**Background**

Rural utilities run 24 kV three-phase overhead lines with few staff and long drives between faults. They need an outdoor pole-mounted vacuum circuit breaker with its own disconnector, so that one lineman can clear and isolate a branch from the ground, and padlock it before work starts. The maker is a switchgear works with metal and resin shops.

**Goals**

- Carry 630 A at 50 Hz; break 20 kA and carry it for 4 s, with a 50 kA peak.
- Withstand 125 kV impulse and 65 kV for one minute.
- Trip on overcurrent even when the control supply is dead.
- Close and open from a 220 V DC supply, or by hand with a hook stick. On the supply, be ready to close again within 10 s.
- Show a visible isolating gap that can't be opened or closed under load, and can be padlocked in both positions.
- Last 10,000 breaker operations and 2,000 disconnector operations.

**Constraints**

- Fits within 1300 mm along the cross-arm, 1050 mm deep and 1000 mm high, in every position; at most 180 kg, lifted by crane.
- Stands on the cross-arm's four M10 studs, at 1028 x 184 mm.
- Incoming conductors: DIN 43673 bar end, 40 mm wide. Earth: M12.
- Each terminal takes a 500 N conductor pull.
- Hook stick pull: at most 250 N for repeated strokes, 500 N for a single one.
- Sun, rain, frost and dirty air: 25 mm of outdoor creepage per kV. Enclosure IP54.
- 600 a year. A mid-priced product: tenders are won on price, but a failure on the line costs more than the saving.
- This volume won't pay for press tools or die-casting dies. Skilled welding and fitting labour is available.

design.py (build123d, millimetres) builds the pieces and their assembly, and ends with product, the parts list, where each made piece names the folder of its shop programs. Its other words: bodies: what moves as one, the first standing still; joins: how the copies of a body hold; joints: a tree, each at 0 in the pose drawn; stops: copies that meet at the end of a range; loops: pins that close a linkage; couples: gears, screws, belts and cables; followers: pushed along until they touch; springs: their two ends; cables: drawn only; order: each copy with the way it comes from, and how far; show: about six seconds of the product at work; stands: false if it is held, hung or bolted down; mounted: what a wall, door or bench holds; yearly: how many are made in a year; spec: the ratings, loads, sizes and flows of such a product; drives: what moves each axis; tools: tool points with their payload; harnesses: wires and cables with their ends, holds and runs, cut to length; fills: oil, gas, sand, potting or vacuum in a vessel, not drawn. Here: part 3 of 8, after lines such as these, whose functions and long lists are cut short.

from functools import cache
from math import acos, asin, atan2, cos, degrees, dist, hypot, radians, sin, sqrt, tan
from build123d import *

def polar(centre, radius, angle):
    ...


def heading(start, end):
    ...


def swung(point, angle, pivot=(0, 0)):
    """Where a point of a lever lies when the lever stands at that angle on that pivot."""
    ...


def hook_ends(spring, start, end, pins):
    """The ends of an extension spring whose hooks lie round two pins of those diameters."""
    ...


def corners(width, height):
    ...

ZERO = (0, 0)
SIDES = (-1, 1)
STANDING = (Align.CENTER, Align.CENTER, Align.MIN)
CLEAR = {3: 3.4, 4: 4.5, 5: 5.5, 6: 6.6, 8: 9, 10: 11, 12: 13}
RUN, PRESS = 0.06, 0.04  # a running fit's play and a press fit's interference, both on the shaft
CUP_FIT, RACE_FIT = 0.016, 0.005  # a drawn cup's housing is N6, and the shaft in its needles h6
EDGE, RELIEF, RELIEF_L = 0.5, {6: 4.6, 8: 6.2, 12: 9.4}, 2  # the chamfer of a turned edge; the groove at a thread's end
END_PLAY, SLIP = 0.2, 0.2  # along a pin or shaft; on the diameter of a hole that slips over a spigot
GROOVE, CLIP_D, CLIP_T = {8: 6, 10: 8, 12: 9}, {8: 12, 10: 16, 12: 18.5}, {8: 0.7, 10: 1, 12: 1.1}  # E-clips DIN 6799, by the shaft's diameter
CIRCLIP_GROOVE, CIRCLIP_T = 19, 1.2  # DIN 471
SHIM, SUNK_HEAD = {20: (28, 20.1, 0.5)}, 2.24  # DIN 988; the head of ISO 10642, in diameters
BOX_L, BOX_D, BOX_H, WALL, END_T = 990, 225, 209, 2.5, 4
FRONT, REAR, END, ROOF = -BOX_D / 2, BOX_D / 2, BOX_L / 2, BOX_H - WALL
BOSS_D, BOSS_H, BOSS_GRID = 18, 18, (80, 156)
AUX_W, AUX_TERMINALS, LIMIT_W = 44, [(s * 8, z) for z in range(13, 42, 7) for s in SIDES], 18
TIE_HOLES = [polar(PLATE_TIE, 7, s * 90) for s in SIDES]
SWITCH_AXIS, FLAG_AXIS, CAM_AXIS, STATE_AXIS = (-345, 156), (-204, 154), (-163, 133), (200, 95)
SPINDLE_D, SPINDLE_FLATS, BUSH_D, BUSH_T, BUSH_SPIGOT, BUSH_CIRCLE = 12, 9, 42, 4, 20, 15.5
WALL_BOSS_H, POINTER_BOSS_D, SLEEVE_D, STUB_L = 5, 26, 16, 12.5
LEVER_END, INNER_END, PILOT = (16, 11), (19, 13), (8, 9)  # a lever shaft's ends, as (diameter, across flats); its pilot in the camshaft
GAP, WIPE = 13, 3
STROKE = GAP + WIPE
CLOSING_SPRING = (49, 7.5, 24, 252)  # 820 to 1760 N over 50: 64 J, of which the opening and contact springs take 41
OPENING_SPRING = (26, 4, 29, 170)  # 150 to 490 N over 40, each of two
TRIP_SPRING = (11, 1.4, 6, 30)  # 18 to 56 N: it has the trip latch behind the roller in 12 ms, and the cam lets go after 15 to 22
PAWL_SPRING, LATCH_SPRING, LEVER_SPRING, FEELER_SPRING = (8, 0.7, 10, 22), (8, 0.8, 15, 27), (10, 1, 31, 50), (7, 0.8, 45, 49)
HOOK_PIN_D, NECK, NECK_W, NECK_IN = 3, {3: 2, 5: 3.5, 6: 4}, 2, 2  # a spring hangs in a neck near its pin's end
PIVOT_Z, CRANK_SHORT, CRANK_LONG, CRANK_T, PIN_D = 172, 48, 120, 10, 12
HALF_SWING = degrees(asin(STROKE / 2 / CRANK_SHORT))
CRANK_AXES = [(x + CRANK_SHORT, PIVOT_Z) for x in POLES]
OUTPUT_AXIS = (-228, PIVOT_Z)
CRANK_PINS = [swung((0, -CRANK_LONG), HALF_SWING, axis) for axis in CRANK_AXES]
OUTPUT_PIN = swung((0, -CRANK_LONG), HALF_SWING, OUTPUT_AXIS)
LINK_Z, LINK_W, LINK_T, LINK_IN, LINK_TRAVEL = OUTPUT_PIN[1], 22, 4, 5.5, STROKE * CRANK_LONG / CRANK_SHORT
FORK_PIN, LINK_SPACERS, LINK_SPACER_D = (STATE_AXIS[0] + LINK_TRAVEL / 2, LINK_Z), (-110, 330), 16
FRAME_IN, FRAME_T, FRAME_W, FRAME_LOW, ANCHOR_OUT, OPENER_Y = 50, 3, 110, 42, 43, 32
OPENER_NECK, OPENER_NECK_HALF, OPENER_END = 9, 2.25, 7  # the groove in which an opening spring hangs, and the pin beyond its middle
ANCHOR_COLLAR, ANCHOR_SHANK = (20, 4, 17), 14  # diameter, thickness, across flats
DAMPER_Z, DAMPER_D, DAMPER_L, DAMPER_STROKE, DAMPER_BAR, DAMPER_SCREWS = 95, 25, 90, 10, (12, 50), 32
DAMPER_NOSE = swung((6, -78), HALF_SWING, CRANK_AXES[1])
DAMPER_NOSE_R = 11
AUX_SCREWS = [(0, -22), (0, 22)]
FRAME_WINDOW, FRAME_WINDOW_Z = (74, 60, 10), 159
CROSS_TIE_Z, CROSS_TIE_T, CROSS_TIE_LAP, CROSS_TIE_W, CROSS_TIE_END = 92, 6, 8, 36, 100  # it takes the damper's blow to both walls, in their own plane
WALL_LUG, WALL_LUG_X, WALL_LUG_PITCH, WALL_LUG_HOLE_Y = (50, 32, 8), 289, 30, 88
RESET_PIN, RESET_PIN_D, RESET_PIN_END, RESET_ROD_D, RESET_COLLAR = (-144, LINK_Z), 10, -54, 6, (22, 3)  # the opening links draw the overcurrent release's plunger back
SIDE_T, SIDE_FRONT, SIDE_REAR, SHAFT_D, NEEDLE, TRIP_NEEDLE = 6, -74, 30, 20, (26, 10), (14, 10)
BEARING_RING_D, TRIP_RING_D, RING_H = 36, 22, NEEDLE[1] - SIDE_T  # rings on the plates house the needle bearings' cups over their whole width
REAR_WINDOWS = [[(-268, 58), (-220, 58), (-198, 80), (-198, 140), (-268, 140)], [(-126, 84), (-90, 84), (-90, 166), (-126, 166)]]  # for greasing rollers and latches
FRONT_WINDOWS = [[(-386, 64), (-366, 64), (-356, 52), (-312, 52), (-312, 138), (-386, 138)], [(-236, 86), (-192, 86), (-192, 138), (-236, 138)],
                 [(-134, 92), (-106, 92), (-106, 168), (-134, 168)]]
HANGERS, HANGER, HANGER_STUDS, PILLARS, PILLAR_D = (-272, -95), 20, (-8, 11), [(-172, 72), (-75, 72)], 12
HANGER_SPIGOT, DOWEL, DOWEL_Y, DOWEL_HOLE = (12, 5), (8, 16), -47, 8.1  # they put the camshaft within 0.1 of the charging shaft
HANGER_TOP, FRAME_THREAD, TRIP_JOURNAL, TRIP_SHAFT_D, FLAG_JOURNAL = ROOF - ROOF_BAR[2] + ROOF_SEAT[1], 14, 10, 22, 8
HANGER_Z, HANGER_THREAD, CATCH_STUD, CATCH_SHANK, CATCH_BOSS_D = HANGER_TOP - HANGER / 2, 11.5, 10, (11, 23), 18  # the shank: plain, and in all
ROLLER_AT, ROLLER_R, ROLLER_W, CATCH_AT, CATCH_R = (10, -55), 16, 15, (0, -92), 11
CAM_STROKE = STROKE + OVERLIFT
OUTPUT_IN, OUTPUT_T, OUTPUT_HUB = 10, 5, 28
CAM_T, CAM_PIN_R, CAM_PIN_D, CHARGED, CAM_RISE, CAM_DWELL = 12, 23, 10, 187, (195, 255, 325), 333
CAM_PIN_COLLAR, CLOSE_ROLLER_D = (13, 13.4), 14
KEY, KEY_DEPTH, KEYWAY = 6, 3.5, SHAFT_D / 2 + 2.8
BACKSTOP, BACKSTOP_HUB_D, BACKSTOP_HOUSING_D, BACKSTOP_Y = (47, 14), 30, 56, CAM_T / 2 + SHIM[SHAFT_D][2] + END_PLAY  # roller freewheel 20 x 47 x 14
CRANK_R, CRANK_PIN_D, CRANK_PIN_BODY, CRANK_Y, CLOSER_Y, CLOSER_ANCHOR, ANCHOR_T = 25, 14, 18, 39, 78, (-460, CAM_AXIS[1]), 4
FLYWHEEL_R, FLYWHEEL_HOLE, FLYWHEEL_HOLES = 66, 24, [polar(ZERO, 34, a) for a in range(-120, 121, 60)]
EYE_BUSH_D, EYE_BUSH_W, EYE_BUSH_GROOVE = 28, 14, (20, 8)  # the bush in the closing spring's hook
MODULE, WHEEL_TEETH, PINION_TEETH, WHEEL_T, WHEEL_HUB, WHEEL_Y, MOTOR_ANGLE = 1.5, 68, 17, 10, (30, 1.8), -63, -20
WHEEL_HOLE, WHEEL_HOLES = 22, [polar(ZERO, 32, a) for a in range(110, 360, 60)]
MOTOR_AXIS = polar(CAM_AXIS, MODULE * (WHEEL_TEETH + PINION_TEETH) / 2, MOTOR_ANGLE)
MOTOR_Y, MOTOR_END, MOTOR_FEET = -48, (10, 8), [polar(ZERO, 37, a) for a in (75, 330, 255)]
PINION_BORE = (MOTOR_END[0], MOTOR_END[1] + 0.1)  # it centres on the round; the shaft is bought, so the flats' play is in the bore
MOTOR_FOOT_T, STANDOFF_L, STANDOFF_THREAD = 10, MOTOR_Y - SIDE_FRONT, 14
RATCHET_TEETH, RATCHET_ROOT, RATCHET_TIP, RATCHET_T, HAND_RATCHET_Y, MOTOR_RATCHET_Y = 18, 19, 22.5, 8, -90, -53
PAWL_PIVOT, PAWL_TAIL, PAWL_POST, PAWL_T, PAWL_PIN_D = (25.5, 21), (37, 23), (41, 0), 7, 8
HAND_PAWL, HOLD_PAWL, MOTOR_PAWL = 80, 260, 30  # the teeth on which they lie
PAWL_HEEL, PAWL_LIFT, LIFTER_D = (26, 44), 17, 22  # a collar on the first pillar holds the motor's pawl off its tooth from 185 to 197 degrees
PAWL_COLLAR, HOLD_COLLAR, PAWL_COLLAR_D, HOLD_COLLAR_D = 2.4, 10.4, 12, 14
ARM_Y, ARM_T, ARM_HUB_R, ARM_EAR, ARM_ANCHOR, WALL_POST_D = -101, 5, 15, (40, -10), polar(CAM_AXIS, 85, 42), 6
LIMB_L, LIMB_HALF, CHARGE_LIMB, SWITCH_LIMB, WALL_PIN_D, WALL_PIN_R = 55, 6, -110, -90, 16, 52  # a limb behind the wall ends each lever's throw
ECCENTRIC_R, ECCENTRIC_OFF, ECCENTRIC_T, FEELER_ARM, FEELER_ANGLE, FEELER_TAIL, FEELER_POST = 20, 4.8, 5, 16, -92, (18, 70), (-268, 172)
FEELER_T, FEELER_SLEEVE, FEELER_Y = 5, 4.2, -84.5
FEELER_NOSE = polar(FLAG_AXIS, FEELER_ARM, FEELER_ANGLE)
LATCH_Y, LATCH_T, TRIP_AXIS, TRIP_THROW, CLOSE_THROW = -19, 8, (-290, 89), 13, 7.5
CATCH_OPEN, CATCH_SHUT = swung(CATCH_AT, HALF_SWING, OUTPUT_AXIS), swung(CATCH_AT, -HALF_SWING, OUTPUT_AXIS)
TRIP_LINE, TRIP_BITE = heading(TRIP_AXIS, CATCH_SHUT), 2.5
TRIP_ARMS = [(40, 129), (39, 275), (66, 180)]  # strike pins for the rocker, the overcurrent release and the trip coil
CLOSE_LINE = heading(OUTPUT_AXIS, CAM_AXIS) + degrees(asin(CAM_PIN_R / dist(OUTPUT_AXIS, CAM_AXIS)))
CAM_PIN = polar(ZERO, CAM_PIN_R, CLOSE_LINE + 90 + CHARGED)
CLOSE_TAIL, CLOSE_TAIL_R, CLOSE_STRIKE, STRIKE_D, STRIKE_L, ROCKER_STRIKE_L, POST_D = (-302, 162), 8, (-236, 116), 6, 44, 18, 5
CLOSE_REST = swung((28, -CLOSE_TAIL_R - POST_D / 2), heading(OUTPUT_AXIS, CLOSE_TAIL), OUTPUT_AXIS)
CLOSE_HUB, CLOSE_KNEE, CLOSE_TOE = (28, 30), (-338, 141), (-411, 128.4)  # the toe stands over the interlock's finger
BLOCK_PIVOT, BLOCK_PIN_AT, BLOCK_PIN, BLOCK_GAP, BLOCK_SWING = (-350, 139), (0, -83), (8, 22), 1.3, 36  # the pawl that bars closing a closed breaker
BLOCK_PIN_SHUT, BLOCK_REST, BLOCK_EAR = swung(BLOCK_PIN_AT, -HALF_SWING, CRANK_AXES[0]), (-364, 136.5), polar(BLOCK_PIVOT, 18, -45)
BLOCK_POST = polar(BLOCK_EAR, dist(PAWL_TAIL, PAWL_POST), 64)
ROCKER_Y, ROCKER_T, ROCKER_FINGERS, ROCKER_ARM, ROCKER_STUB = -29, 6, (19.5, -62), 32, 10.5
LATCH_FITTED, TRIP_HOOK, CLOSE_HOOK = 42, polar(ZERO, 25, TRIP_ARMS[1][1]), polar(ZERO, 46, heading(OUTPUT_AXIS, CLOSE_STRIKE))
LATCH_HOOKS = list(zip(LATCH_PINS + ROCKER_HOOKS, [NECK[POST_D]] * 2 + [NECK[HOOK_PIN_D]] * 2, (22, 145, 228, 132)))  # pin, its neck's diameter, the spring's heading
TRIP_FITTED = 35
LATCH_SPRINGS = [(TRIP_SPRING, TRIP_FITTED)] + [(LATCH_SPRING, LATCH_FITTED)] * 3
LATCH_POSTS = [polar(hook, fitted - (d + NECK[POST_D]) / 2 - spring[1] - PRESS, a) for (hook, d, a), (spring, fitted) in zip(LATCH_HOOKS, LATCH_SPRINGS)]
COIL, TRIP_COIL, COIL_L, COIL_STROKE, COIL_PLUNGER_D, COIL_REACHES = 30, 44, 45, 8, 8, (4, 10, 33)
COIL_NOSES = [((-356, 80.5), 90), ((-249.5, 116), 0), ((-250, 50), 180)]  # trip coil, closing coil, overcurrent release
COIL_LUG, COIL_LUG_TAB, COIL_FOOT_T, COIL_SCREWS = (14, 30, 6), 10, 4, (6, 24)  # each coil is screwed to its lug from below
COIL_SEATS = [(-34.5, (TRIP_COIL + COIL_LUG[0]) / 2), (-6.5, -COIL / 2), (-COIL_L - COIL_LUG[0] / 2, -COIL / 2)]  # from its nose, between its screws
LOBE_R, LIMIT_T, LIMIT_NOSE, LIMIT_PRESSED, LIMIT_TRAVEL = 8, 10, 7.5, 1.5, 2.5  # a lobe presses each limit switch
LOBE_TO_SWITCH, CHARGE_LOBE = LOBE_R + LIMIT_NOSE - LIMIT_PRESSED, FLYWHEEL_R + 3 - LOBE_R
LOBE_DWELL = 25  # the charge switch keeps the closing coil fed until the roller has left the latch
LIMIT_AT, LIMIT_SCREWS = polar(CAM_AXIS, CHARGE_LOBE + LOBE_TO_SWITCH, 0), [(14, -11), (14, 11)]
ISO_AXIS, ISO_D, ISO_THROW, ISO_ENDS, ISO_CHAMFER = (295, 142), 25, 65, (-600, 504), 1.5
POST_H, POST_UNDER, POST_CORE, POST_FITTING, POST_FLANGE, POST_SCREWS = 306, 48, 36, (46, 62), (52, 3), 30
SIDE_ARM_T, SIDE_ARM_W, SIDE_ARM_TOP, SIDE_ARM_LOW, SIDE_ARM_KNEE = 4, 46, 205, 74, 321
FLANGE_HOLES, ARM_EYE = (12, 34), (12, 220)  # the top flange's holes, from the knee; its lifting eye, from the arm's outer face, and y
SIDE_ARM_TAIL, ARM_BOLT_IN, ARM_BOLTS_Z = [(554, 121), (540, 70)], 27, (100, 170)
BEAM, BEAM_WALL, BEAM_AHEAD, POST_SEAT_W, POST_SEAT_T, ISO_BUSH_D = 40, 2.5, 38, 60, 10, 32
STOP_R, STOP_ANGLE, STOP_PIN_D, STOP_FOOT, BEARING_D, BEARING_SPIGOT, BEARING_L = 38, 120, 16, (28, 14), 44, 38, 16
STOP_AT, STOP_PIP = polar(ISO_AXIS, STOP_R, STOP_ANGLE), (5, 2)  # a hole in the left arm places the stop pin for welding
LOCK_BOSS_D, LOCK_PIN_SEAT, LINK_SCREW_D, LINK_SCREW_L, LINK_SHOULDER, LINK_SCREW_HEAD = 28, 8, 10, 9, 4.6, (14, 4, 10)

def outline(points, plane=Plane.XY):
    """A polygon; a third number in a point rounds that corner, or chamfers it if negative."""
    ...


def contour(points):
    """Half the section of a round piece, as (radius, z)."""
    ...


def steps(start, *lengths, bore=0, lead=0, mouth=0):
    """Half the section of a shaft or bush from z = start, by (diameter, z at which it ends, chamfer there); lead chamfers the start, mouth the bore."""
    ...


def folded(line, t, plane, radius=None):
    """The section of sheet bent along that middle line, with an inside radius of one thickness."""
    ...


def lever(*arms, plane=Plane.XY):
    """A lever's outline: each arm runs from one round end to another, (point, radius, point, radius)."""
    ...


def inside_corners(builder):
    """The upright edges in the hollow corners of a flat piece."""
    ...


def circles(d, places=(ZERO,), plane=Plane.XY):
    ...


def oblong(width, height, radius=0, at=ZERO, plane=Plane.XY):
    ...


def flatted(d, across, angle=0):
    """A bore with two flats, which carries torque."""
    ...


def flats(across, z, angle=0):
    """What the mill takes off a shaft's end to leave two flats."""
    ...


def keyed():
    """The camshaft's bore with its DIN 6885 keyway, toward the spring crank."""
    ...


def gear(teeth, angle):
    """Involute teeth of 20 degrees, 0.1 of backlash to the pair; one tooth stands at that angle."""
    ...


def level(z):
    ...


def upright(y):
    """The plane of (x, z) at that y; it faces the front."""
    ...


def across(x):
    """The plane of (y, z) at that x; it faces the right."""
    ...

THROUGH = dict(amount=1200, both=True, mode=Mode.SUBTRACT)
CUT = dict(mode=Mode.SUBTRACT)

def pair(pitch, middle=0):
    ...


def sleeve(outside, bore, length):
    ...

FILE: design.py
def make_bell_crank():
    ends = [(-CRANK_SHORT, 0), (0, -CRANK_LONG)]
    nose = swung((DAMPER_NOSE[0] - CRANK_AXES[1][0], DAMPER_NOSE[1] - PIVOT_Z), -HALF_SWING)
    with BuildPart() as crank:
        extrude(lever(*[(ZERO, 16, end, 11) for end in ends]), CRANK_T / 2, both=True)
        extrude(circles(2 * DAMPER_NOSE_R, [nose]), CRANK_T / 2, both=True)
        extrude(circles(PIN_D, [ZERO, *ends]), **THROUGH)
        extrude(circles(BLOCK_PIN[0], [BLOCK_PIN_AT]), **THROUGH)
    return crank.part


def make_link_plate():
    with BuildPart() as link:
        extrude(lever(((CRANK_PINS[0][0], 0), LINK_W / 2, (CRANK_PINS[2][0], 0), LINK_W / 2)), LINK_T)
        extrude(circles(PIN_D, [(x, 0) for x, z in [*CRANK_PINS, OUTPUT_PIN, FORK_PIN]]), **THROUGH)
        extrude(circles(8, [(x, 0) for x in LINK_SPACERS]), **THROUGH)
        extrude(circles(RESET_PIN_D + SLIP, [(RESET_PIN[0], 0)]), **THROUGH)
    return link.part


def make_link_spacer():
    """Its spigots are plug welded in the link plates."""
    with BuildPart() as spacer:
        revolve(steps(-LINK_IN - 3, (7.8, -LINK_IN), (LINK_SPACER_D, LINK_IN), (7.8, LINK_IN + 3, EDGE), lead=EDGE))
    return spacer.part


def make_reset_pin():
    return ring(RESET_PIN_D, 0, LINK_IN + LINK_T - RESET_PIN_END)


def hook_groove(d, z):
    return [(d, z - OPENER_NECK_HALF, EDGE), (OPENER_NECK, z + OPENER_NECK_HALF, EDGE)]


def make_spring_pin():
    """Pressed into the rear link plate up to its collar; the opening springs hook into the outer grooves."""
    out, shank = LINK_IN + LINK_T, PIN_D - RUN
    with BuildPart() as pin:
        revolve(steps(-OPENER_Y - OPENER_END, *hook_groove(PIN_D, -OPENER_Y), (PIN_D, -out - 3), (PIN_D + 4, -out), (PIN_D + PRESS, -LINK_IN),
                      (shank, out + END_PLAY), (GROOVE[PIN_D], out + 1.4), *hook_groove(shank, OPENER_Y), (shank, OPENER_Y + OPENER_END, 1), lead=1))
    return pin.part


def make_anchor_stud():
    """z = 0 is the collar's face on the cheek."""
    hook = OPENER_Y - FRAME_IN
    collar, thick, spanner = ANCHOR_COLLAR
    with BuildPart() as stud:
        revolve(steps(hook - OPENER_END, *hook_groove(PIN_D, hook), (PIN_D, -thick), (collar, 0), (10, ANCHOR_SHANK, 1), lead=1))
        extrude(flats(spanner, 0), -thick, **CUT)
    return stud.part


OPENER_ANCHOR = (STATE_AXIS[0] + ANCHOR_OUT, LINK_Z)
OPENER_ENDS = hook_ends(OPENING_SPRING, CRANK_PINS[1], OPENER_ANCHOR, (OPENER_NECK, OPENER_NECK))


def make_opening_spring():
    return hooked_spring(OPENING_SPRING, dist(*OPENER_ENDS))


def make_damper_cheek():
    """Hangs from two blind bosses, and hands the damper's blow to the cross tie; its flange points to +y."""
    middle = FRAME_IN + FRAME_T / 2
    with BuildPart() as cheek:
        extrude(folded([(middle, FRAME_LOW), (middle, ROOF - FRAME_T / 2), (BOSS_GRID[1] / 2 + 13, ROOF - FRAME_T / 2)], FRAME_T, Plane.YZ),
                FRAME_W / 2, both=True)
        extrude(circles(CLEAR[8], corners(*BOSS_GRID)), **THROUGH)
        extrude(oblong(*FRAME_WINDOW, (0, FRAME_WINDOW_Z), Plane.XZ), **THROUGH)
        extrude(circles(SPINDLE_D + 2, [(0, STATE_AXIS[1])], Plane.XZ), **THROUGH)
        extrude(circles(10.2, [(s * ANCHOR_OUT, LINK_Z) for s in SIDES], Plane.XZ), **THROUGH)
        extrude(circles(CLEAR[6], [(u, DAMPER_Z + v) for u, v in corners(2 * ANCHOR_OUT, DAMPER_SCREWS)], Plane.XZ), **THROUGH)
        extrude(circles(CLEAR[4], [(u, STATE_AXIS[1] + v) for u, v in AUX_SCREWS], Plane.XZ), **THROUGH)
    return cheek.part


CROSS_TIE_BOLTS = [swung(p, 0, (WALL_LUG_X, 0)) for p in corners(WALL_LUG_PITCH, 2 * WALL_LUG_HOLE_Y)]


def make_cross_tie():
    """Notched over both cheeks and welded to them, in line with the damper."""
    edge, (near, far) = STATE_AXIS[0] + FRAME_W / 2, [x for x, y in pair(WALL_LUG[0], WALL_LUG_X)]
    start, lug = edge - CROSS_TIE_LAP, REAR - WALL - WALL_LUG[1]
    half = [(start, FRAME_IN + 9, 4), (near, lug, 10), (near, CROSS_TIE_END, 6), (far, CROSS_TIE_END, 6), (far, lug, 10), (start + CROSS_TIE_W, FRAME_IN - 10, 20)]
    with BuildPart() as tie:
        extrude(outline(half + [(x, -y, r) for x, y, r in half[::-1]]), CROSS_TIE_T)
        for s in SIDES:
            extrude(oblong(2 * CROSS_TIE_LAP, FRAME_T + SLIP, at=(start, s * (FRAME_IN + FRAME_T / 2))), **THROUGH)
        extrude(circles(CLEAR[8], CROSS_TIE_BOLTS), **THROUGH)
    return tie.part


def make_damper_bar():
    with BuildPart() as bar:
        extrude(oblong(*DAMPER_BAR), FRAME_IN, both=True)
        extrude(circles(DAMPER_D + 0.5, plane=Plane.YZ), **THROUGH)
        for s in SIDES:
            extrude(circles(6, [(0, v * DAMPER_SCREWS / 2) for v in SIDES], level(s * FRAME_IN)), -s * 16, **CUT)
    return bar.part


def make_damper_body():
    with BuildPart() as body:
        Cylinder(DAMPER_D / 2, DAMPER_L, align=STANDING)
        extrude(circles(6), 40, **CUT)
    return body.part


def make_damper_plunger():
    with BuildPart() as plunger:
        revolve(steps(-8, (16, 0), (6 - RUN, 36)))
    return plunger.part


def make_position_fork():
    way, reach = heading(STATE_AXIS, FORK_PIN), dist(STATE_AXIS, FORK_PIN)
    with BuildPart() as fork:
        extrude(lever((ZERO, 12, polar(ZERO, reach - 1, way), 12)), CRANK_T / 2, both=True)
        extrude(lever((polar(ZERO, reach - 5, way), PIN_D / 2 + 0.1, polar(ZERO, reach + 20, way), PIN_D / 2 + 0.1)), **THROUGH)
        extrude(flatted(SPINDLE_D, SPINDLE_FLATS), **THROUGH)
    return fork.part


def make_auxiliary_switch():
    with BuildPart() as case:
        extrude(oblong(AUX_W, 56, 6), 46)
        for s in SIDES:
            extrude(circles(4, AUX_TERMINALS, across(s * AUX_W / 2)), -s * 10, **CUT)
        extrude(circles(18), 30, **CUT)
        extrude(circles(4, AUX_SCREWS), 10, **CUT)
    return case.part


def make_auxiliary_rotor():
    with BuildPart() as rotor:
        revolve(steps(0.3, (18 - RUN, 29.8)))
        extrude(flatted(SPINDLE_D, SPINDLE_FLATS), 12, **CUT)
    return rotor.part


# ---------------------------------------------------------------- spring mechanism

HANGER_BOLTS = [(x, HANGER_Z) for x in HANGERS]
COIL_FEET = [swung(seat, way, nose) for seat, (nose, way) in zip(COIL_SEATS, COIL_NOSES)]
COIL_LUGS = [(x, z + s * COIL_LUG[2] / 2) for (x, z), s in zip(COIL_FEET, (1, -1, 1))]  # the closing coil stands on its lug, the others hang from theirs
MOTOR_HOLES = [swung(p, 0, MOTOR_AXIS) for p in MOTOR_FEET]
LIMIT_HOLES = [swung(p, 0, LIMIT_AT) for p in LIMIT_SCREWS]
HOLD_POST = swung(PAWL_POST, HOLD_PAWL, CAM_AXIS)
BEARING_SEATS = [(NEEDLE[0] - CUP_FIT, [CAM_AXIS, OUTPUT_AXIS]), (TRIP_NEEDLE[0] - CUP_FIT, [TRIP_AXIS])]


def side_outline(*left):
    top = HANGER_TOP - 0.5
    return outline([(left[0][0], top, 6), *left, (-215, 38, 8), (-180, 58, 8), (-60, 58, 8), (-60, 150, 8), (HANGERS[1] + 14, top, 8)])


def make_front_plate():
    """The shafts of switch lever and flag run in the box's wall, and pass it with room."""
    with BuildPart() as plate:
        extrude(side_outline((-412, 100, 8), (-400, 38, 8)), SIDE_T)
        for window in FRONT_WINDOWS:
            extrude(outline([(*p, 8) for p in window]), **THROUGH)
        for lug in COIL_LUGS:
            extrude(oblong(COIL_LUG_TAB + SLIP, COIL_LUG[2] + SLIP, at=lug), **THROUGH)
        for d, places in (*BEARING_SEATS, (SPINDLE_D + 0.5, [SWITCH_AXIS]), (FLAG_JOURNAL + 0.5, [FLAG_AXIS]),
                          (PAWL_PIN_D + SLIP, [swung(PAWL_PIVOT, HOLD_PAWL, CAM_AXIS)]), (HANGER_SPIGOT[0], HANGER_BOLTS),
                          (CLEAR[6], PILLARS + TIE_HOLES), (6, MOTOR_HOLES), (POST_D, [*LATCH_POSTS, CLOSE_REST, FEELER_POST, HOLD_POST])):
            extrude(circles(d, places), **THROUGH)
    return plate.part


def coil_lug(hole):
    """Its tab is welded in the front plate, whose face is y = 0."""
    width, depth, thick = COIL_LUG
    half = [(COIL_LUG_TAB / 2, 1 - SIDE_T), (COIL_LUG_TAB / 2, 0), (width / 2, 0), (width / 2, depth, 3)]
    with BuildPart() as lug:
        extrude(outline(half + [(-p[0], *p[1:]) for p in half[::-1]]), thick / 2, both=True)
        extrude(circles(hole, [(0, y) for y in COIL_SCREWS]), **THROUGH)
    return lug.part


def make_coil_lug():
    return coil_lug(4)


def make_coil_shelf():
    return coil_lug(CLEAR[4])


def rear_plate_blank():
    with BuildPart() as plate:
        extrude(side_outline((-305, 38, 8)), SIDE_T)
        for window in REAR_WINDOWS:
            extrude(outline([(*p, 10) for p in window]), **THROUGH)
        for d, places in (*BEARING_SEATS, (HANGER_SPIGOT[0], HANGER_BOLTS), (CLEAR[6], PILLARS), (3, LIMIT_HOLES)):
            extrude(circles(d, places), **THROUGH)
    return plate.part


def make_rear_plate():
    """The pillars' screws are sunk, under the flywheel."""
    with BuildPart() as plate:
        add(rear_plate_blank())
        with Locations(*[Pos(*p) * Rot(180, 0, 0) for p in PILLARS]):
            CounterSinkHole(CLEAR[6] / 2, 6 * SUNK_HEAD / 2, counter_sink_angle=90)
    return plate.part


def make_bearing_ring():
    return ring(BEARING_RING_D, BEARING_SEATS[0][0], RING_H)


def make_backstop_housing():
    """Welded inside the rear plate, round the camshaft's bearing. Its freewheel holds the camshaft where the closing spring's surplus has carried it,
    so that nothing falls back on pawl and keys."""
    length = SIDE_REAR - BACKSTOP_Y
    with BuildPart() as housing:
        add(ring(BACKSTOP_HOUSING_D, BEARING_SEATS[0][0], length))
        extrude(circles(BACKSTOP[0] - PRESS, plane=level(length)), -BACKSTOP[1], **CUT)
    return housing.part


def make_backstop_hub():
    with BuildPart() as hub:
        extrude(circles(BACKSTOP_HUB_D - RUN), BACKSTOP[1])
        extrude(keyed(), **THROUGH)
    return hub.part


def make_trip_bearing_ring():
    return ring(TRIP_RING_D, BEARING_SEATS[1][0], RING_H)


SPAN = SIDE_REAR - SIDE_FRONT


def make_hanger():
    """Its spigots fit the plates' reamed holes, and a dowel places it under the roof bar; a socket reaches both its nuts straight from below."""
    d, length = HANGER_SPIGOT
    with BuildPart() as bar:
        extrude(oblong(HANGER, HANGER), SPAN)
        revolve(steps(-length, (d - RUN, SPAN + length, EDGE), lead=EDGE))
        extrude(circles(CLEAR[8], [(0, SIDE_REAR - y) for y in HANGER_STUDS], Plane.XZ), **THROUGH)
        extrude(circles(DOWEL_HOLE, [(0, SIDE_REAR - DOWEL_Y)], Plane.XZ), **THROUGH)
        extrude(circles(8, plane=level(-length)), length + HANGER_THREAD, **CUT)
        extrude(circles(8, plane=level(SPAN + length)), -length - HANGER_THREAD, **CUT)
    return bar.part


def pillar(*collar):
    with BuildPart() as bar:
        revolve(steps(0, *collar, (PILLAR_D, SPAN, EDGE), lead=EDGE))
        extrude(circles(6), FRAME_THREAD, **CUT)
        extrude(circles(6, plane=level(SPAN)), -FRAME_THREAD, **CUT)
    return bar.part


def make_pillar():
    return pillar()


def make_lifter_pillar():
    """Its collar stands in the way of the motor pawl's heel, so that a motor that runs on can't force the closing latch."""
    return pillar((PILLAR_D, SIDE_REAR - MOTOR_RATCHET_Y), (LIFTER_D, SIDE_REAR - MOTOR_RATCHET_Y + RATCHET_T))


CAM_KEYS = [(6.5, 25), (MOTOR_RATCHET_Y - RATCHET_T / 2, 8), (HAND_RATCHET_Y - 1.5, 12)]  # y of the middle, length; the first runs through cam and backstop

CAM_CLIP, CAM_NOSE, CAM_SHOULDER, CAM_TAIL = HAND_RATCHET_Y - RATCHET_T, -ARM_Y - 0.3, SIDE_REAR + SIDE_T + SHIM[SHAFT_D][2] + 0.1, CRANK_Y + CRANK_T + 3
SEAT_D, LOOSE_BORE, COLLAR_D, UNDERCUT = SHAFT_D - RACE_FIT, SHAFT_D + 0.05, 28, (SHAFT_D - 0.6, 1.5)  # the undercut lets the grinding wheel run out


def collared(d, start, end):
    """The steps of a collar between two ground seats."""
    neck, length = UNDERCUT
    return [(SEAT_D, start - length), (neck, start, EDGE), (d, end, EDGE), (neck, end + length)]


def keyseat(length):
    with BuildPart() as seat:
        with BuildSketch(across(KEY_DEPTH - SHAFT_D / 2)):
            SlotOverall(length + KEY, KEY, rotation=90)
        extrude(amount=-2 * KEY)
        fillet(seat.faces().sort_by(Axis.X)[-1].edges(), EDGE)
    return seat.part


def make_camshaft():
    """The spring crank is welded on its head from both sides, before it is hardened and ground. The closing spring's coils pass over the head."""
    front = -CAM_CLIP
    with BuildPart() as shaft:
        revolve(steps(-CAM_TAIL, (COLLAR_D, -CAM_SHOULDER, EDGE), (UNDERCUT[0], UNDERCUT[1] - CAM_SHOULDER),
                      (SEAT_D, front), (CIRCLIP_GROOVE, front + CIRCLIP_T + 0.1), (SEAT_D, CAM_NOSE, 0.3), lead=EDGE))
        revolve(steps(CAM_NOSE - PILOT[1] - 1.5, (PILOT[0] - 0.3, CAM_NOSE - PILOT[1] - 0.5), (PILOT[0], CAM_NOSE)), **CUT)
        chamfer(shaft.edges().group_by(Axis.Z)[-1].sort_by(SortBy.RADIUS)[0], 1)
        for y, length in CAM_KEYS:
            with Locations((0, 0, -y)):
                add(keyseat(length), **CUT)
    return shaft.part


def make_key(length):
    with BuildPart() as key:
        extrude(oblong(KEY, length, plane=across(KEY_DEPTH - SHAFT_D / 2)), -KEY)
        chamfer(key.edges().filter_by(Axis.Z), 0.4)
    return key.part


def cam_lift(turn):
    """The push heads' lift at that turn of the camshaft: the gap closes early, the contact springs take the long, flat end.

    Even from rest, the closing spring gives 1.1 times the torque that the opening springs and 3 x 2000 N of contact force ask.
    """
    start, meet, end = CAM_RISE
    rest = CAM_STROKE - GAP
    rate = 1.5 * rest / (end - meet)
    if turn > meet:
        t = max(end - turn, 0) / (end - meet)
        return CAM_STROKE - rest * t * t * (3 - t) / 2
    t = max(turn - start, 0) / (meet - start)
    return GAP * t * t * (3 - 2 * t) + rate * (meet - start) * t * t * (t - 1)


def cam_point(turn):
    """The point of the cam that touches the roller at that turn."""
    def roller(at):
        x, z = swung(ROLLER_AT, HALF_SWING * (1 - 2 * cam_lift(at) / STROKE), OUTPUT_AXIS)
        return swung((x - CAM_AXIS[0], z - CAM_AXIS[1]), at)
    return polar(roller(turn), ROLLER_R + 0.02, heading(roller(turn - 0.01), roller(turn + 0.01)) + 90)


def make_cam():
    start, meet, end = CAM_RISE
    with BuildPart() as cam:
        with BuildSketch() as profile:
            with BuildLine():
                ThreePointArc(cam_point(CAM_DWELL - 358), cam_point(start / 2), cam_point(start))
                Spline(*[cam_point(start + (end - start) * k / 30) for k in range(31)])
                ThreePointArc(cam_point(end), cam_point((end + CAM_DWELL) / 2), cam_point(CAM_DWELL))
                Line(cam_point(CAM_DWELL), cam_point(CAM_DWELL - 358))
            make_face()
            for turn, radius in ((CAM_DWELL, 4), (CAM_DWELL - 358, 7)):
                fillet(profile.vertices().sort_by_distance((*cam_point(turn), 0))[0], radius)
        extrude(amount=CAM_T / 2, both=True)
        extrude(keyed(), **THROUGH)
        extrude(circles(CAM_PIN_D, [CAM_PIN]), **THROUGH)
    return cam.part


def make_cam_sleeve():
    return sleeve(COLLAR_D, SHAFT_D + SLIP, -MOTOR_RATCHET_Y - CAM_T / 2)


def make_motor_ratchet():
    """With its one tooth, the pawl meets its lifter at the same turn of the camshaft every time."""
    with BuildPart() as wheel:
        extrude(circles(2 * RATCHET_ROOT), RATCHET_T)
        extrude(outline([ZERO, *[polar(ZERO, r, MOTOR_PAWL - a) for r, a in ((RATCHET_TIP, 0), (RATCHET_TIP, 12), (RATCHET_ROOT - 1, 50))]]), RATCHET_T)
        fillet(inside_corners(wheel), EDGE)
        extrude(keyed(), **THROUGH)
    return wheel.part


def make_hand_ratchet():
    """Two teeth are left out: past dead centre the charging lever runs idle, and can't force the closing latch."""
    angles, missing = [360 * k / RATCHET_TEETH for k in range(RATCHET_TEETH)], (240, 260)
    with BuildPart() as wheel:
        extrude(outline([(*polar(ZERO, r, a), edge) for a in angles for r, edge in ((RATCHET_TIP, 0), (RATCHET_ROOT, EDGE))[a in missing:]]), RATCHET_T)
        extrude(keyed(), **THROUGH)
    return wheel.part


def pawl(*heel):
    """Drawn about the ratchet's axis, its nose on the tooth at angle 0."""
    with BuildPart() as catch:
        extrude(lever((PAWL_PIVOT, 7, PAWL_TAIL, 3.5), *heel), PAWL_T)
        extrude(outline([(RATCHET_ROOT + 0.1, 0.05, EDGE), (24, 0.05), (31.5, 19), (21.5, 17), (22.4, 9)]), PAWL_T)
        extrude(circles(PAWL_PIN_D, [PAWL_PIVOT]), **THROUGH)
        extrude(circles(HOOK_PIN_D, [PAWL_TAIL]), **THROUGH)
    return catch.part


def make_pawl():
    return pawl()


def make_motor_pawl():
    return pawl((PAWL_PIVOT, 5, PAWL_HEEL, 3))


def pawl_pin(seat, collar_d, collar, depth=ARM_T):
    """z = 0 is the face of the piece that carries it."""
    with BuildPart() as pin:
        top = collar + PAWL_T + END_PLAY
        revolve(steps(-depth, (seat, 0), (collar_d, collar), (PAWL_PIN_D - RUN, top), (GROOVE[PAWL_PIN_D], top + 0.75),
                      (PAWL_PIN_D - RUN, top + 2.2, EDGE), lead=EDGE))
    return pin.part


def make_pawl_pin():
    return pawl_pin(PAWL_PIN_D + PRESS, PAWL_COLLAR_D, PAWL_COLLAR)


def make_holding_pin():
    return pawl_pin(PAWL_PIN_D, HOLD_COLLAR_D, HOLD_COLLAR)


def make_cam_pin():
    return pawl_pin(CAM_PIN_D + PRESS / 2, *CAM_PIN_COLLAR, CAM_T)


def make_closing_roller():
    return sleeve(CLOSE_ROLLER_D, PAWL_PIN_D, PAWL_T)


def wheel_blank():
    (hub, boss), bore, tips = WHEEL_HUB, LOOSE_BORE / 2, MODULE * (WHEEL_TEETH + 2) / 2
    with BuildPart() as blank:
        revolve(contour([(bore, -boss), (hub / 2, -boss), (hub / 2, 0, 1), (tips, 0), (tips, WHEEL_T), (bore, WHEEL_T)]))
    return blank.part


def make_gear_wheel():
    with BuildPart() as wheel:
        extrude(gear(WHEEL_TEETH, MOTOR_ANGLE + 180 / WHEEL_TEETH), WHEEL_T, both=True)
        add(wheel_blank(), mode=Mode.INTERSECT)
        extrude(circles(PAWL_PIN_D, [swung(PAWL_PIVOT, MOTOR_PAWL)]), **THROUGH)
        extrude(circles(POST_D, [swung(PAWL_POST, MOTOR_PAWL)]), **THROUGH)
        extrude(circles(WHEEL_HOLE, WHEEL_HOLES), **THROUGH)
    return wheel.part


def make_pinion():
    with BuildPart() as pinion:
        extrude(gear(PINION_TEETH, MOTOR_ANGLE + 180), WHEEL_T + 1)
        extrude(flatted(*PINION_BORE), **THROUGH)
    return pinion.part


def make_motor():
    """Worm gear motor; z = 0 is its mounting face."""
    with BuildPart() as motor:
        extrude(circles(58), -32)
        extrude(lever(*[(ZERO, 12, foot, 6) for foot in MOTOR_FEET]), -MOTOR_FOOT_T)
        extrude(circles(19, [(20, -10)], across(-14)), 56)
        extrude(circles(45, [(20, -10)], across(42)), 100)
        fillet(motor.edges().group_by(Axis.X)[-1], 5)
        extrude(circles(CLEAR[6], MOTOR_FEET), **THROUGH)
        extrude(circles(12), -26, **CUT)
    return motor.part


def make_motor_spacer():
    """A hexagon standoff; z = 0 is the shoulder of its stud."""
    with BuildPart() as spacer:
        add(hexagon(6, STANDOFF_L))
        extrude(circles(6), -SIDE_T)
        extrude(circles(6, plane=level(STANDOFF_L)), -STANDOFF_THREAD, **CUT)
    return spacer.part


def make_motor_shaft():
    seat = MOTOR_Y - WHEEL_Y - 0.5
    with BuildPart() as shaft:
        revolve(steps(-25.8, (12 - RUN, seat), (MOTOR_END[0], seat + WHEEL_T + 1)))
        extrude(flats(MOTOR_END[1] + RUN, seat), 20, **CUT)
    return shaft.part


def make_spring_crank():
    """A flywheel: it holds the contacts' speed to 0.7 m/s, and gives the trip latch the time to rise. Its lobe works the charge switch."""
    with BuildPart() as crank:
        extrude(circles(2 * FLYWHEEL_R), CRANK_T)
        with BuildSketch():
            with BuildLine(mode=Mode.PRIVATE):
                dwell = CenterArc(ZERO, CHARGE_LOBE, CHARGED, LOBE_DWELL)
            SlotArc(dwell, 2 * LOBE_R)
        extrude(amount=CRANK_T)
        extrude(circles(COLLAR_D + SLIP), **THROUGH)
        extrude(circles(CRANK_PIN_D + SLIP, [(-CRANK_R, 0)]), **THROUGH)
        extrude(circles(FLYWHEEL_HOLE, FLYWHEEL_HOLES), **THROUGH)
    return crank.part


EYE_BUSH_Y = CLOSER_Y - EYE_BUSH_W / 2
CRANK_CLIP_Y = EYE_BUSH_Y + EYE_BUSH_W + END_PLAY


def make_crank_pin():
    """Plug welded in the spring crank, with a fillet round its shoulder."""
    clip = CRANK_CLIP_Y - CRANK_Y
    with BuildPart() as pin:
        revolve(steps(3, (CRANK_PIN_D, CRANK_T), (CRANK_PIN_BODY, EYE_BUSH_Y - CRANK_Y, EDGE), (PIN_D - RUN, clip), (GROOVE[PIN_D], clip + CLIP_T[PIN_D] + 0.1),
                      (PIN_D - RUN, clip + 3.5, EDGE), lead=1))
    return pin.part


def make_spring_eye_bush():
    """Lies still in the closing spring's hook, while the greased crank pin turns in it."""
    floor, flange = EYE_BUSH_GROOVE[0], (EYE_BUSH_W - EYE_BUSH_GROOVE[1]) / 2
    with BuildPart() as bush:
        revolve(steps(0, (EYE_BUSH_D, flange), (floor, EYE_BUSH_W - flange), (EYE_BUSH_D, EYE_BUSH_W, EDGE), bore=PIN_D, lead=EDGE, mouth=EDGE))
    return bush.part


CLOSER_PIN = polar(CAM_AXIS, CRANK_R, 180)
CLOSER_ENDS = hook_ends(CLOSING_SPRING, CLOSER_PIN, CLOSER_ANCHOR, (EYE_BUSH_GROOVE[0], PIN_D - RUN))


def make_closing_spring():
    return hooked_spring(CLOSING_SPRING, dist(*CLOSER_ENDS))


def make_eccentric():
    with BuildPart() as disc:
        extrude(circles(2 * ECCENTRIC_R, [polar(ZERO, ECCENTRIC_OFF, heading(CAM_AXIS, FEELER_NOSE))]), ECCENTRIC_T)
        extrude(keyed(), **THROUGH)
    return disc.part


def make_feeler():
    nose_r = dist(CAM_AXIS, FEELER_NOSE) - ECCENTRIC_R - ECCENTRIC_OFF - 0.02
    with BuildPart() as feeler:
        extrude(lever((ZERO, 9, polar(ZERO, FEELER_ARM, FEELER_ANGLE), nose_r), (ZERO, 9, polar(ZERO, *FEELER_TAIL), 4)), FEELER_T)
        extrude(flatted(SPINDLE_D, SPINDLE_FLATS), **THROUGH)
        extrude(circles(HOOK_PIN_D, [polar(ZERO, *FEELER_TAIL)]), **THROUGH)
    return feeler.part


def make_feeler_sleeve():
    return sleeve(SLEEVE_D, SPINDLE_D + 0.1, FEELER_SLEEVE)


def make_pawl_arm():
    pivot, post, ear = swung(PAWL_PIVOT, HAND_PAWL), swung(PAWL_POST, HAND_PAWL), polar(ZERO, *ARM_EAR)
    with BuildPart() as arm:
        extrude(lever((ZERO, ARM_HUB_R, pivot, 9), (ZERO, ARM_HUB_R, post, 6),
                      *[(ZERO, LIMB_HALF, end, LIMB_HALF) for end in (ear, polar(ZERO, LIMB_L, CHARGE_LIMB))]), ARM_T)
        fillet(inside_corners(arm), 3)
        extrude(flatted(*INNER_END), **THROUGH)
        for d, place in ((PAWL_PIN_D, pivot), (POST_D, post), (HOOK_PIN_D, ear)):
            extrude(circles(d, [place]), **THROUGH)
    return arm.part


def make_stop_arm():
    with BuildPart() as arm:
        extrude(circles(2 * ARM_HUB_R), ARM_T)
        extrude(lever((ZERO, LIMB_HALF, polar(ZERO, LIMB_L, SWITCH_LIMB), LIMB_HALF)), ARM_T)
        fillet(inside_corners(arm), 3)
        extrude(flatted(*INNER_END), **THROUGH)
    return arm.part


def make_output_shaft():
    with BuildPart() as shaft:
        revolve(steps(-SIDE_REAR - SIDE_T, *collared(OUTPUT_HUB, RING_H + END_PLAY - SIDE_REAR, -LATCH_Y - END_PLAY),
                      (SEAT_D, -SIDE_FRONT + SIDE_T, 1), lead=1))
    return shaft.part


def make_output_lever():
    with BuildPart() as arm:
        extrude(lever((ZERO, 20, (0, -CRANK_LONG), 11), (ZERO, 20, ROLLER_AT, 13), (ROLLER_AT, 13, (0, -CRANK_LONG), 11)), OUTPUT_T)
        extrude(circles(OUTPUT_HUB + SLIP), **THROUGH)
        extrude(circles(PIN_D, [ROLLER_AT, (0, -CRANK_LONG)]), **THROUGH)
        extrude(circles(CATCH_STUD, [CATCH_AT]), **THROUGH)
    return arm.part


def make_roller_boss():
    """Welded between the output levers; reamed and tapped M10 x 1 for the latch roller's stud."""
    return ring(CATCH_BOSS_D, CATCH_STUD, 2 * OUTPUT_IN)


def make_latch_roller():
    """Stud track roller KRV 22; z = 0 is its shoulder."""
    with BuildPart() as roller:
        revolve(steps(-CATCH_SHANK[1], (CATCH_STUD, 0), (17, 0.6), (2 * CATCH_R, 12.6), (17, 13.2)))
        with BuildSketch(level(13.2)):
            RegularPolygon(2.5, 6, major_radius=False)
        extrude(amount=-3, **CUT)
    return roller.part


CLOSE_FACE = sqrt(dist(OUTPUT_AXIS, CAM_AXIS) ** 2 - CAM_PIN_R ** 2) + CLOSE_ROLLER_D / 2 + 0.05  # from a latch's pivot to the face of its hook
TRIP_FACE = dist(TRIP_AXIS, CATCH_SHUT) + CATCH_R + 0.1


def strike_post(length):
    with BuildPart() as post:
        revolve(contour([(0, 0), (STRIKE_D - 1, 0), (STRIKE_D - 1, LATCH_T), (STRIKE_D / 2, LATCH_T, 1.5), (STRIKE_D / 2, length, 1), (0, length)]))
    return post.part


def make_closing_latch(stock=0):
    """An investment casting whose long hub swings free on the output shaft; its hook stands in the way of the cam's roller. stock: as cast, on the hook's face."""
    face, under, hub = CLOSE_FACE, CLOSE_ROLLER_D / 2 + 1, CLOSE_HUB[0] / 2
    tail, strike, knee, toe, pivot, *pins = [(x - OUTPUT_AXIS[0], z - OUTPUT_AXIS[1])
                                             for x, z in (CLOSE_TAIL, CLOSE_STRIKE, CLOSE_KNEE, CLOSE_TOE, BLOCK_PIVOT, BLOCK_REST, BLOCK_POST)]
    hook = [(0, -8), (50, under), (face + 2, under), (face - stock, 2.5 - 2.75 * stock), (face - stock, -2), (face + 6, -2), (face + 11, 6), (face + 6, 18), (0, 14)]
    with BuildPart() as latch:
        extrude(outline([swung(p, CLOSE_LINE) for p in hook]), LATCH_T)
        extrude(lever((ZERO, 6, strike, 6), (ZERO, CLOSE_TAIL_R, tail, CLOSE_TAIL_R), (tail, CLOSE_TAIL_R, knee, 7.5), (knee, 7.5, toe, 6)), LATCH_T)
        extrude(circles(34), LATCH_T)
        fillet(inside_corners(latch), 2)
        revolve(contour([(0, 0), (hub + 2, 0), (hub + 2, LATCH_T), (hub, LATCH_T, 1.5), (hub, CLOSE_HUB[1]), (0, CLOSE_HUB[1])]))
        extrude(circles(SHAFT_D - 2 if stock else LOOSE_BORE), **THROUGH)
        if not stock:
            extrude(circles(POST_D, [CLOSE_HOOK, *pins]), **THROUGH)
            extrude(circles(6, [pivot]), **THROUGH)
        for pin, length in ((tail, ROCKER_STRIKE_L), (strike, STRIKE_L)):
            with Locations(pin):
                add(strike_post(length))
    return latch.part


def make_blocking_pawl():
    """Hangs on the closing latch's tail, and stands over a pin in the first bell crank while the breaker is closed, so that neither hand nor coil can lift
    the latch. In closing, that pin pushes it aside until the latch is let go."""
    way, reach = heading(BLOCK_PIVOT, BLOCK_PIN_SHUT), dist(BLOCK_PIVOT, BLOCK_PIN_SHUT) - BLOCK_PIN[0] / 2 - BLOCK_GAP
    tail, ear = (BLOCK_REST[0] - BLOCK_PIVOT[0], BLOCK_REST[1] - BLOCK_PIVOT[1] + (POST_D + PRESS) / 2 + 3.5), swung(BLOCK_EAR, 0, swung(BLOCK_PIVOT, 180))
    with BuildPart() as catch:
        extrude(outline([swung(p, way) for p in ((0, -7), (reach, -5), (reach, 5), (0, 7))]), LINK_T)
        extrude(circles(2 * reach), LINK_T, mode=Mode.INTERSECT)
        extrude(circles(17), LINK_T)
        extrude(lever((ZERO, 5, ear, 3.5), ((0, tail[1]), 3.5, (tail[0] - 1, tail[1]), 3.5)), LINK_T)
        fillet(inside_corners(catch), 1)
        extrude(circles(LINK_SCREW_D), **THROUGH)
        extrude(circles(HOOK_PIN_D, [ear]), **THROUGH)
    return catch.part


def make_latch_sleeve():
    return sleeve(COLLAR_D, SHAFT_D + SLIP, LATCH_Y - CLOSE_HUB[1] - SIDE_FRONT - RING_H - 2 * END_PLAY)


def trip_jaw(stock=0):
    """The roller's room in the trip latch: it seats on the throat, and bears on an arc about the pivot, so that its 4400 N don't turn the latch."""
    throat, face, half = stock - CATCH_R - 0.05, TRIP_FACE - stock, 6
    flank = lambda v: (face / cos(radians(half)) - abs(v) * tan(radians(half)), v)
    return [(*swung(p, TRIP_LINE), r) for p, r in (((36, throat), 0), (flank(throat), 4), (flank(0), face), (flank(10), 0), ((36, 10), 0))]


def make_trip_latch(stock=0):
    """An investment casting; its hook rises behind the output lever's roller; while the breaker is open the skid beyond it rides under the roller."""
    face, pins = TRIP_FACE, [polar(ZERO, *arm) for arm in TRIP_ARMS]
    hook = [(0, 12), (34, -13), (54, -8), (54, TRIP_BITE), (face + 26, TRIP_BITE), (face + 26, -2), (face + 8, -30), (26, -30), (-4, -8)]
    with BuildPart() as latch:
        extrude(outline([swung(p, TRIP_LINE) for p in hook]), LATCH_T)
        extrude(lever(*[(ZERO, root, pin, 6) for root, pin in zip((16, 16, 9), pins)]), LATCH_T)
        fillet(inside_corners(latch), 4)
        extrude(outline(trip_jaw(stock)), **THROUGH)
        extrude(circles(SHAFT_D - 2 if stock else SHAFT_D), **THROUGH)
        if not stock:
            extrude(circles(POST_D, [TRIP_HOOK]), **THROUGH)
        for pin, length in zip(pins, (ROCKER_STRIKE_L, STRIKE_L, STRIKE_L - (TRIP_COIL - COIL) / 2)):
            with Locations(pin):
                add(strike_post(length))
    return latch.part


TRIP_RACE, TRIP_SEAT = TRIP_JOURNAL - RACE_FIT, SHAFT_D + PRESS


def make_trip_shaft():
    (neck, length), rear, front = UNDERCUT, END_PLAY - SIDE_REAR, -END_PLAY - SIDE_FRONT
    with BuildPart() as shaft:
        revolve(steps(-SIDE_REAR - TRIP_NEEDLE[1], (TRIP_RACE, rear - length), (TRIP_JOURNAL - 0.6, rear, EDGE), (TRIP_SHAFT_D, -LATCH_Y), (neck, length - LATCH_Y),
                      (TRIP_SEAT, LATCH_T - LATCH_Y), (neck, front, EDGE), (TRIP_JOURNAL - 0.6, front + length), (TRIP_RACE, TRIP_NEEDLE[1] - SIDE_FRONT, EDGE),
                      lead=EDGE))
    return shaft.part


def make_rocker():
    hooks = [(-ROCKER_ARM, s * 5) for s in SIDES]
    with BuildPart() as rocker:
        extrude(lever(*[(ZERO, 5, polar(ZERO, 50, a), 5) for a in ROCKER_FINGERS], (ZERO, 5, (4 - ROCKER_ARM, 0), 5), (hooks[0], 4, hooks[1], 4)), ROCKER_T)
        extrude(circles(24), ROCKER_T)
        extrude(flatted(SPINDLE_D, SPINDLE_FLATS), **THROUGH)
        extrude(circles(HOOK_PIN_D, hooks), **THROUGH)
    return rocker.part


def coil_frame(side):
    """Pushes along +x from its nose at x = 0."""
    with BuildPart() as frame:
        Box(COIL_L, side, side, align=(Align.MAX, Align.CENTER, Align.CENTER))
        extrude(oblong(COIL_L - 6, side - 10, at=(-COIL_L / 2, 0)), **THROUGH)
        extrude(circles(side - 6, plane=Plane.YZ), -COIL_L)
        extrude(circles(COIL_PLUNGER_D, plane=Plane.YZ), 5 - COIL_L, **CUT)
    return frame.part


def make_solenoid():
    with BuildPart() as frame:
        add(coil_frame(COIL))
        extrude(circles(4, [(COIL_SEATS[1][0], COIL / 2 - y) for y in COIL_SCREWS], upright(-COIL / 2)), -5, **CUT)
    return frame.part


def make_trip_solenoid():
    """150 N on 66 give 9.9 N m, and 4.9 N m at 70 % of its voltage; roller and trip spring ask 3 N m."""
    u, v = COIL_SEATS[0]
    with BuildPart() as frame:
        add(coil_frame(TRIP_COIL))
        extrude(oblong(COIL_LUG[0], TRIP_COIL, at=(v, 0), plane=across(u)), -COIL_FOOT_T)
        extrude(circles(CLEAR[4], [(v, TRIP_COIL / 2 - y) for y in COIL_SCREWS], Plane.YZ), **THROUGH)
    return frame.part


def make_overcurrent_release():
    """A magnet holds its plunger against a spring, until a pulse of 0.1 J lets it go: 120 N on 39 give 4.7 N m, whatever the voltage."""
    u, v = COIL_SEATS[2]
    with BuildPart() as frame:
        add(coil_frame(COIL))
        extrude(oblong(COIL_LUG[0], COIL, at=(u, 0), plane=upright(v)), -COIL_FOOT_T)
        extrude(circles(CLEAR[4], [(u, COIL / 2 - y) for y in COIL_SCREWS], Plane.XZ), **THROUGH)
        extrude(circles(RESET_ROD_D + RUN, plane=Plane.YZ), **THROUGH)
    return frame.part


def coil_plunger(reach):
    with BuildPart() as plunger:
        extrude(circles(COIL_PLUNGER_D - RUN, plane=across(5 - COIL_L)), COIL_L - 5 + reach)
    return plunger.part


def make_release_plunger():
    collar = COIL_NOSES[2][0][0] - RESET_PIN[0] - RESET_PIN_D / 2
    with BuildPart() as plunger:
        add(coil_plunger(COIL_REACHES[2]))
        extrude(circles(RESET_ROD_D, plane=Plane.YZ), collar)
        extrude(circles(RESET_COLLAR[0], plane=across(collar)), -RESET_COLLAR[1])
    return plunger.part


def limit_switch(tabs):
    """Its plunger looks toward -x, at the lobe."""
    with BuildPart() as case:
        extrude(oblong(LIMIT_W, 30, 2, (LIMIT_W / 2, 0)), LIMIT_T)
        for v in tabs.values():
            extrude(oblong(0.5, 4.8, at=(v, LIMIT_T / 2), plane=across(LIMIT_W)), 6.5)
        extrude(circles(5, [(0, 3.5)], Plane.YZ), 10, **CUT)
        extrude(circles(3.2, LIMIT_SCREWS), **THROUGH)
    return case.part


def make_switch_plunger():
    with BuildPart() as plunger:
        extrude(circles(5 - RUN, [(0, 3.5)], across(-LIMIT_NOSE)), 15)
        fillet(plunger.edges().sort_by(Axis.X)[0], 2)
    return plunger.part


ARM_HOOK, FEELER_HOOK = polar(CAM_AXIS, *ARM_EAR), polar(FLAG_AXIS, *FEELER_TAIL)
PAWL_ENDS = hook_ends(PAWL_SPRING, PAWL_TAIL, PAWL_POST, (NECK[HOOK_PIN_D], NECK[POST_D]))
BLOCK_ENDS = hook_ends(PAWL_SPRING, BLOCK_EAR, BLOCK_POST, (NECK[HOOK_PIN_D], NECK[POST_D]))
LATCH_ENDS = [hook_ends(spring, hook, post, (d, NECK[POST_D])) for (hook, d, a), (spring, fitted), post in zip(LATCH_HOOKS, LATCH_SPRINGS, LATCH_POSTS)]
LEVER_ENDS = hook_ends(LEVER_SPRING, ARM_HOOK, ARM_ANCHOR, (NECK[HOOK_PIN_D], NECK[WALL_POST_D]))
FEELER_ENDS = hook_ends(FEELER_SPRING, FEELER_HOOK, FEELER_POST, (NECK[HOOK_PIN_D], NECK[POST_D]))


def make_pawl_spring():
    return hooked_spring(PAWL_SPRING, dist(*PAWL_ENDS))


def make_latch_spring():
    return hooked_spring(LATCH_SPRING, LATCH_FITTED)


def make_trip_spring():
    return hooked_spring(TRIP_SPRING, TRIP_FITTED)


def make_lever_spring():
    return hooked_spring(LEVER_SPRING, dist(*LEVER_ENDS))


def make_feeler_spring():
    return hooked_spring(FEELER_SPRING, dist(*FEELER_ENDS))


# ---------------------------------------------------------------- disconnector

def side_arm():
    """The right arm; x = 0 is its outer face, y and z as in the product."""
    t, top, knee = SIDE_ARM_T, SIDE_ARM_TOP, (SIDE_ARM_KNEE + 3.5, SIDE_ARM_TOP - 0.5)
    fall, length = heading(knee, SIDE_ARM_TAIL[0]), dist(knee, SIDE_ARM_TAIL[0])
    slope = [swung((u, -2 * t), fall, knee) for u in (0, length)]
    flange = [(-t / 2, -3 * t), (-t / 2, -t / 2), (-SIDE_ARM_W, -t / 2)]
    with BuildPart() as arm:
        extrude(outline([(REAR + 2 * t, SIDE_ARM_LOW), (REAR + 2 * t, top - 2 * t), (SIDE_ARM_KNEE, top - 2 * t), *slope, swung((length, -4 * t), fall, knee),
                         (*SIDE_ARM_TAIL[1], 3)], Plane.YZ), -t)
        extrude(folded(flange, t, Plane((0, SIDE_ARM_KNEE, top), (1, 0, 0), (0, -1, 0))), SIDE_ARM_KNEE - REAR - 2 * t)
        extrude(folded(flange, t, Plane((0, *knee), (1, 0, 0), (0, *polar(ZERO, -1, fall)))), -length)
        extrude(folded([(-t / 2, REAR + 3 * t), (-t / 2, REAR + t / 2), (-SIDE_ARM_W, REAR + t / 2)], t, level(SIDE_ARM_LOW)), top - 2 * t - 1 - SIDE_ARM_LOW)
        extrude(circles(BEARING_SPIGOT + SLIP, [ISO_AXIS], Plane.YZ), **THROUGH)
        extrude(circles(CLEAR[10], [(-ARM_BOLT_IN, z) for z in ARM_BOLTS_Z], upright(REAR)), -t, **CUT)
        extrude(circles(CLEAR[8], [(-ARM_BOLT_IN, SIDE_ARM_KNEE - v) for v in FLANGE_HOLES]), **THROUGH)
    return arm.part


def make_right_arm():
    return side_arm()


def make_left_arm():
    with BuildPart() as arm:
        add(side_arm())
        mirror(about=Plane.YZ, mode=Mode.REPLACE)
        extrude(circles(STOP_PIP[0], [STOP_AT], Plane.YZ), **THROUGH)
    return arm.part


def make_beam():
    with BuildPart() as beam:
        extrude(oblong(BEAM, BEAM, 2 * BEAM_WALL), END - SIDE_ARM_T, both=True)
        extrude(oblong(BEAM - 2 * BEAM_WALL, BEAM - 2 * BEAM_WALL, BEAM_WALL), **THROUGH)
    return beam.part


def make_post_seat():
    half, front = POST_SEAT_W / 2, -BEAM_AHEAD - 14
    with BuildPart() as seat:
        extrude(outline([(-half, front), (half, front), (half, half, 12), (-half, half, 12)]), -POST_SEAT_T)
        extrude(circles(CLEAR[8], pair(POST_SCREWS)), **THROUGH)
    return seat.part
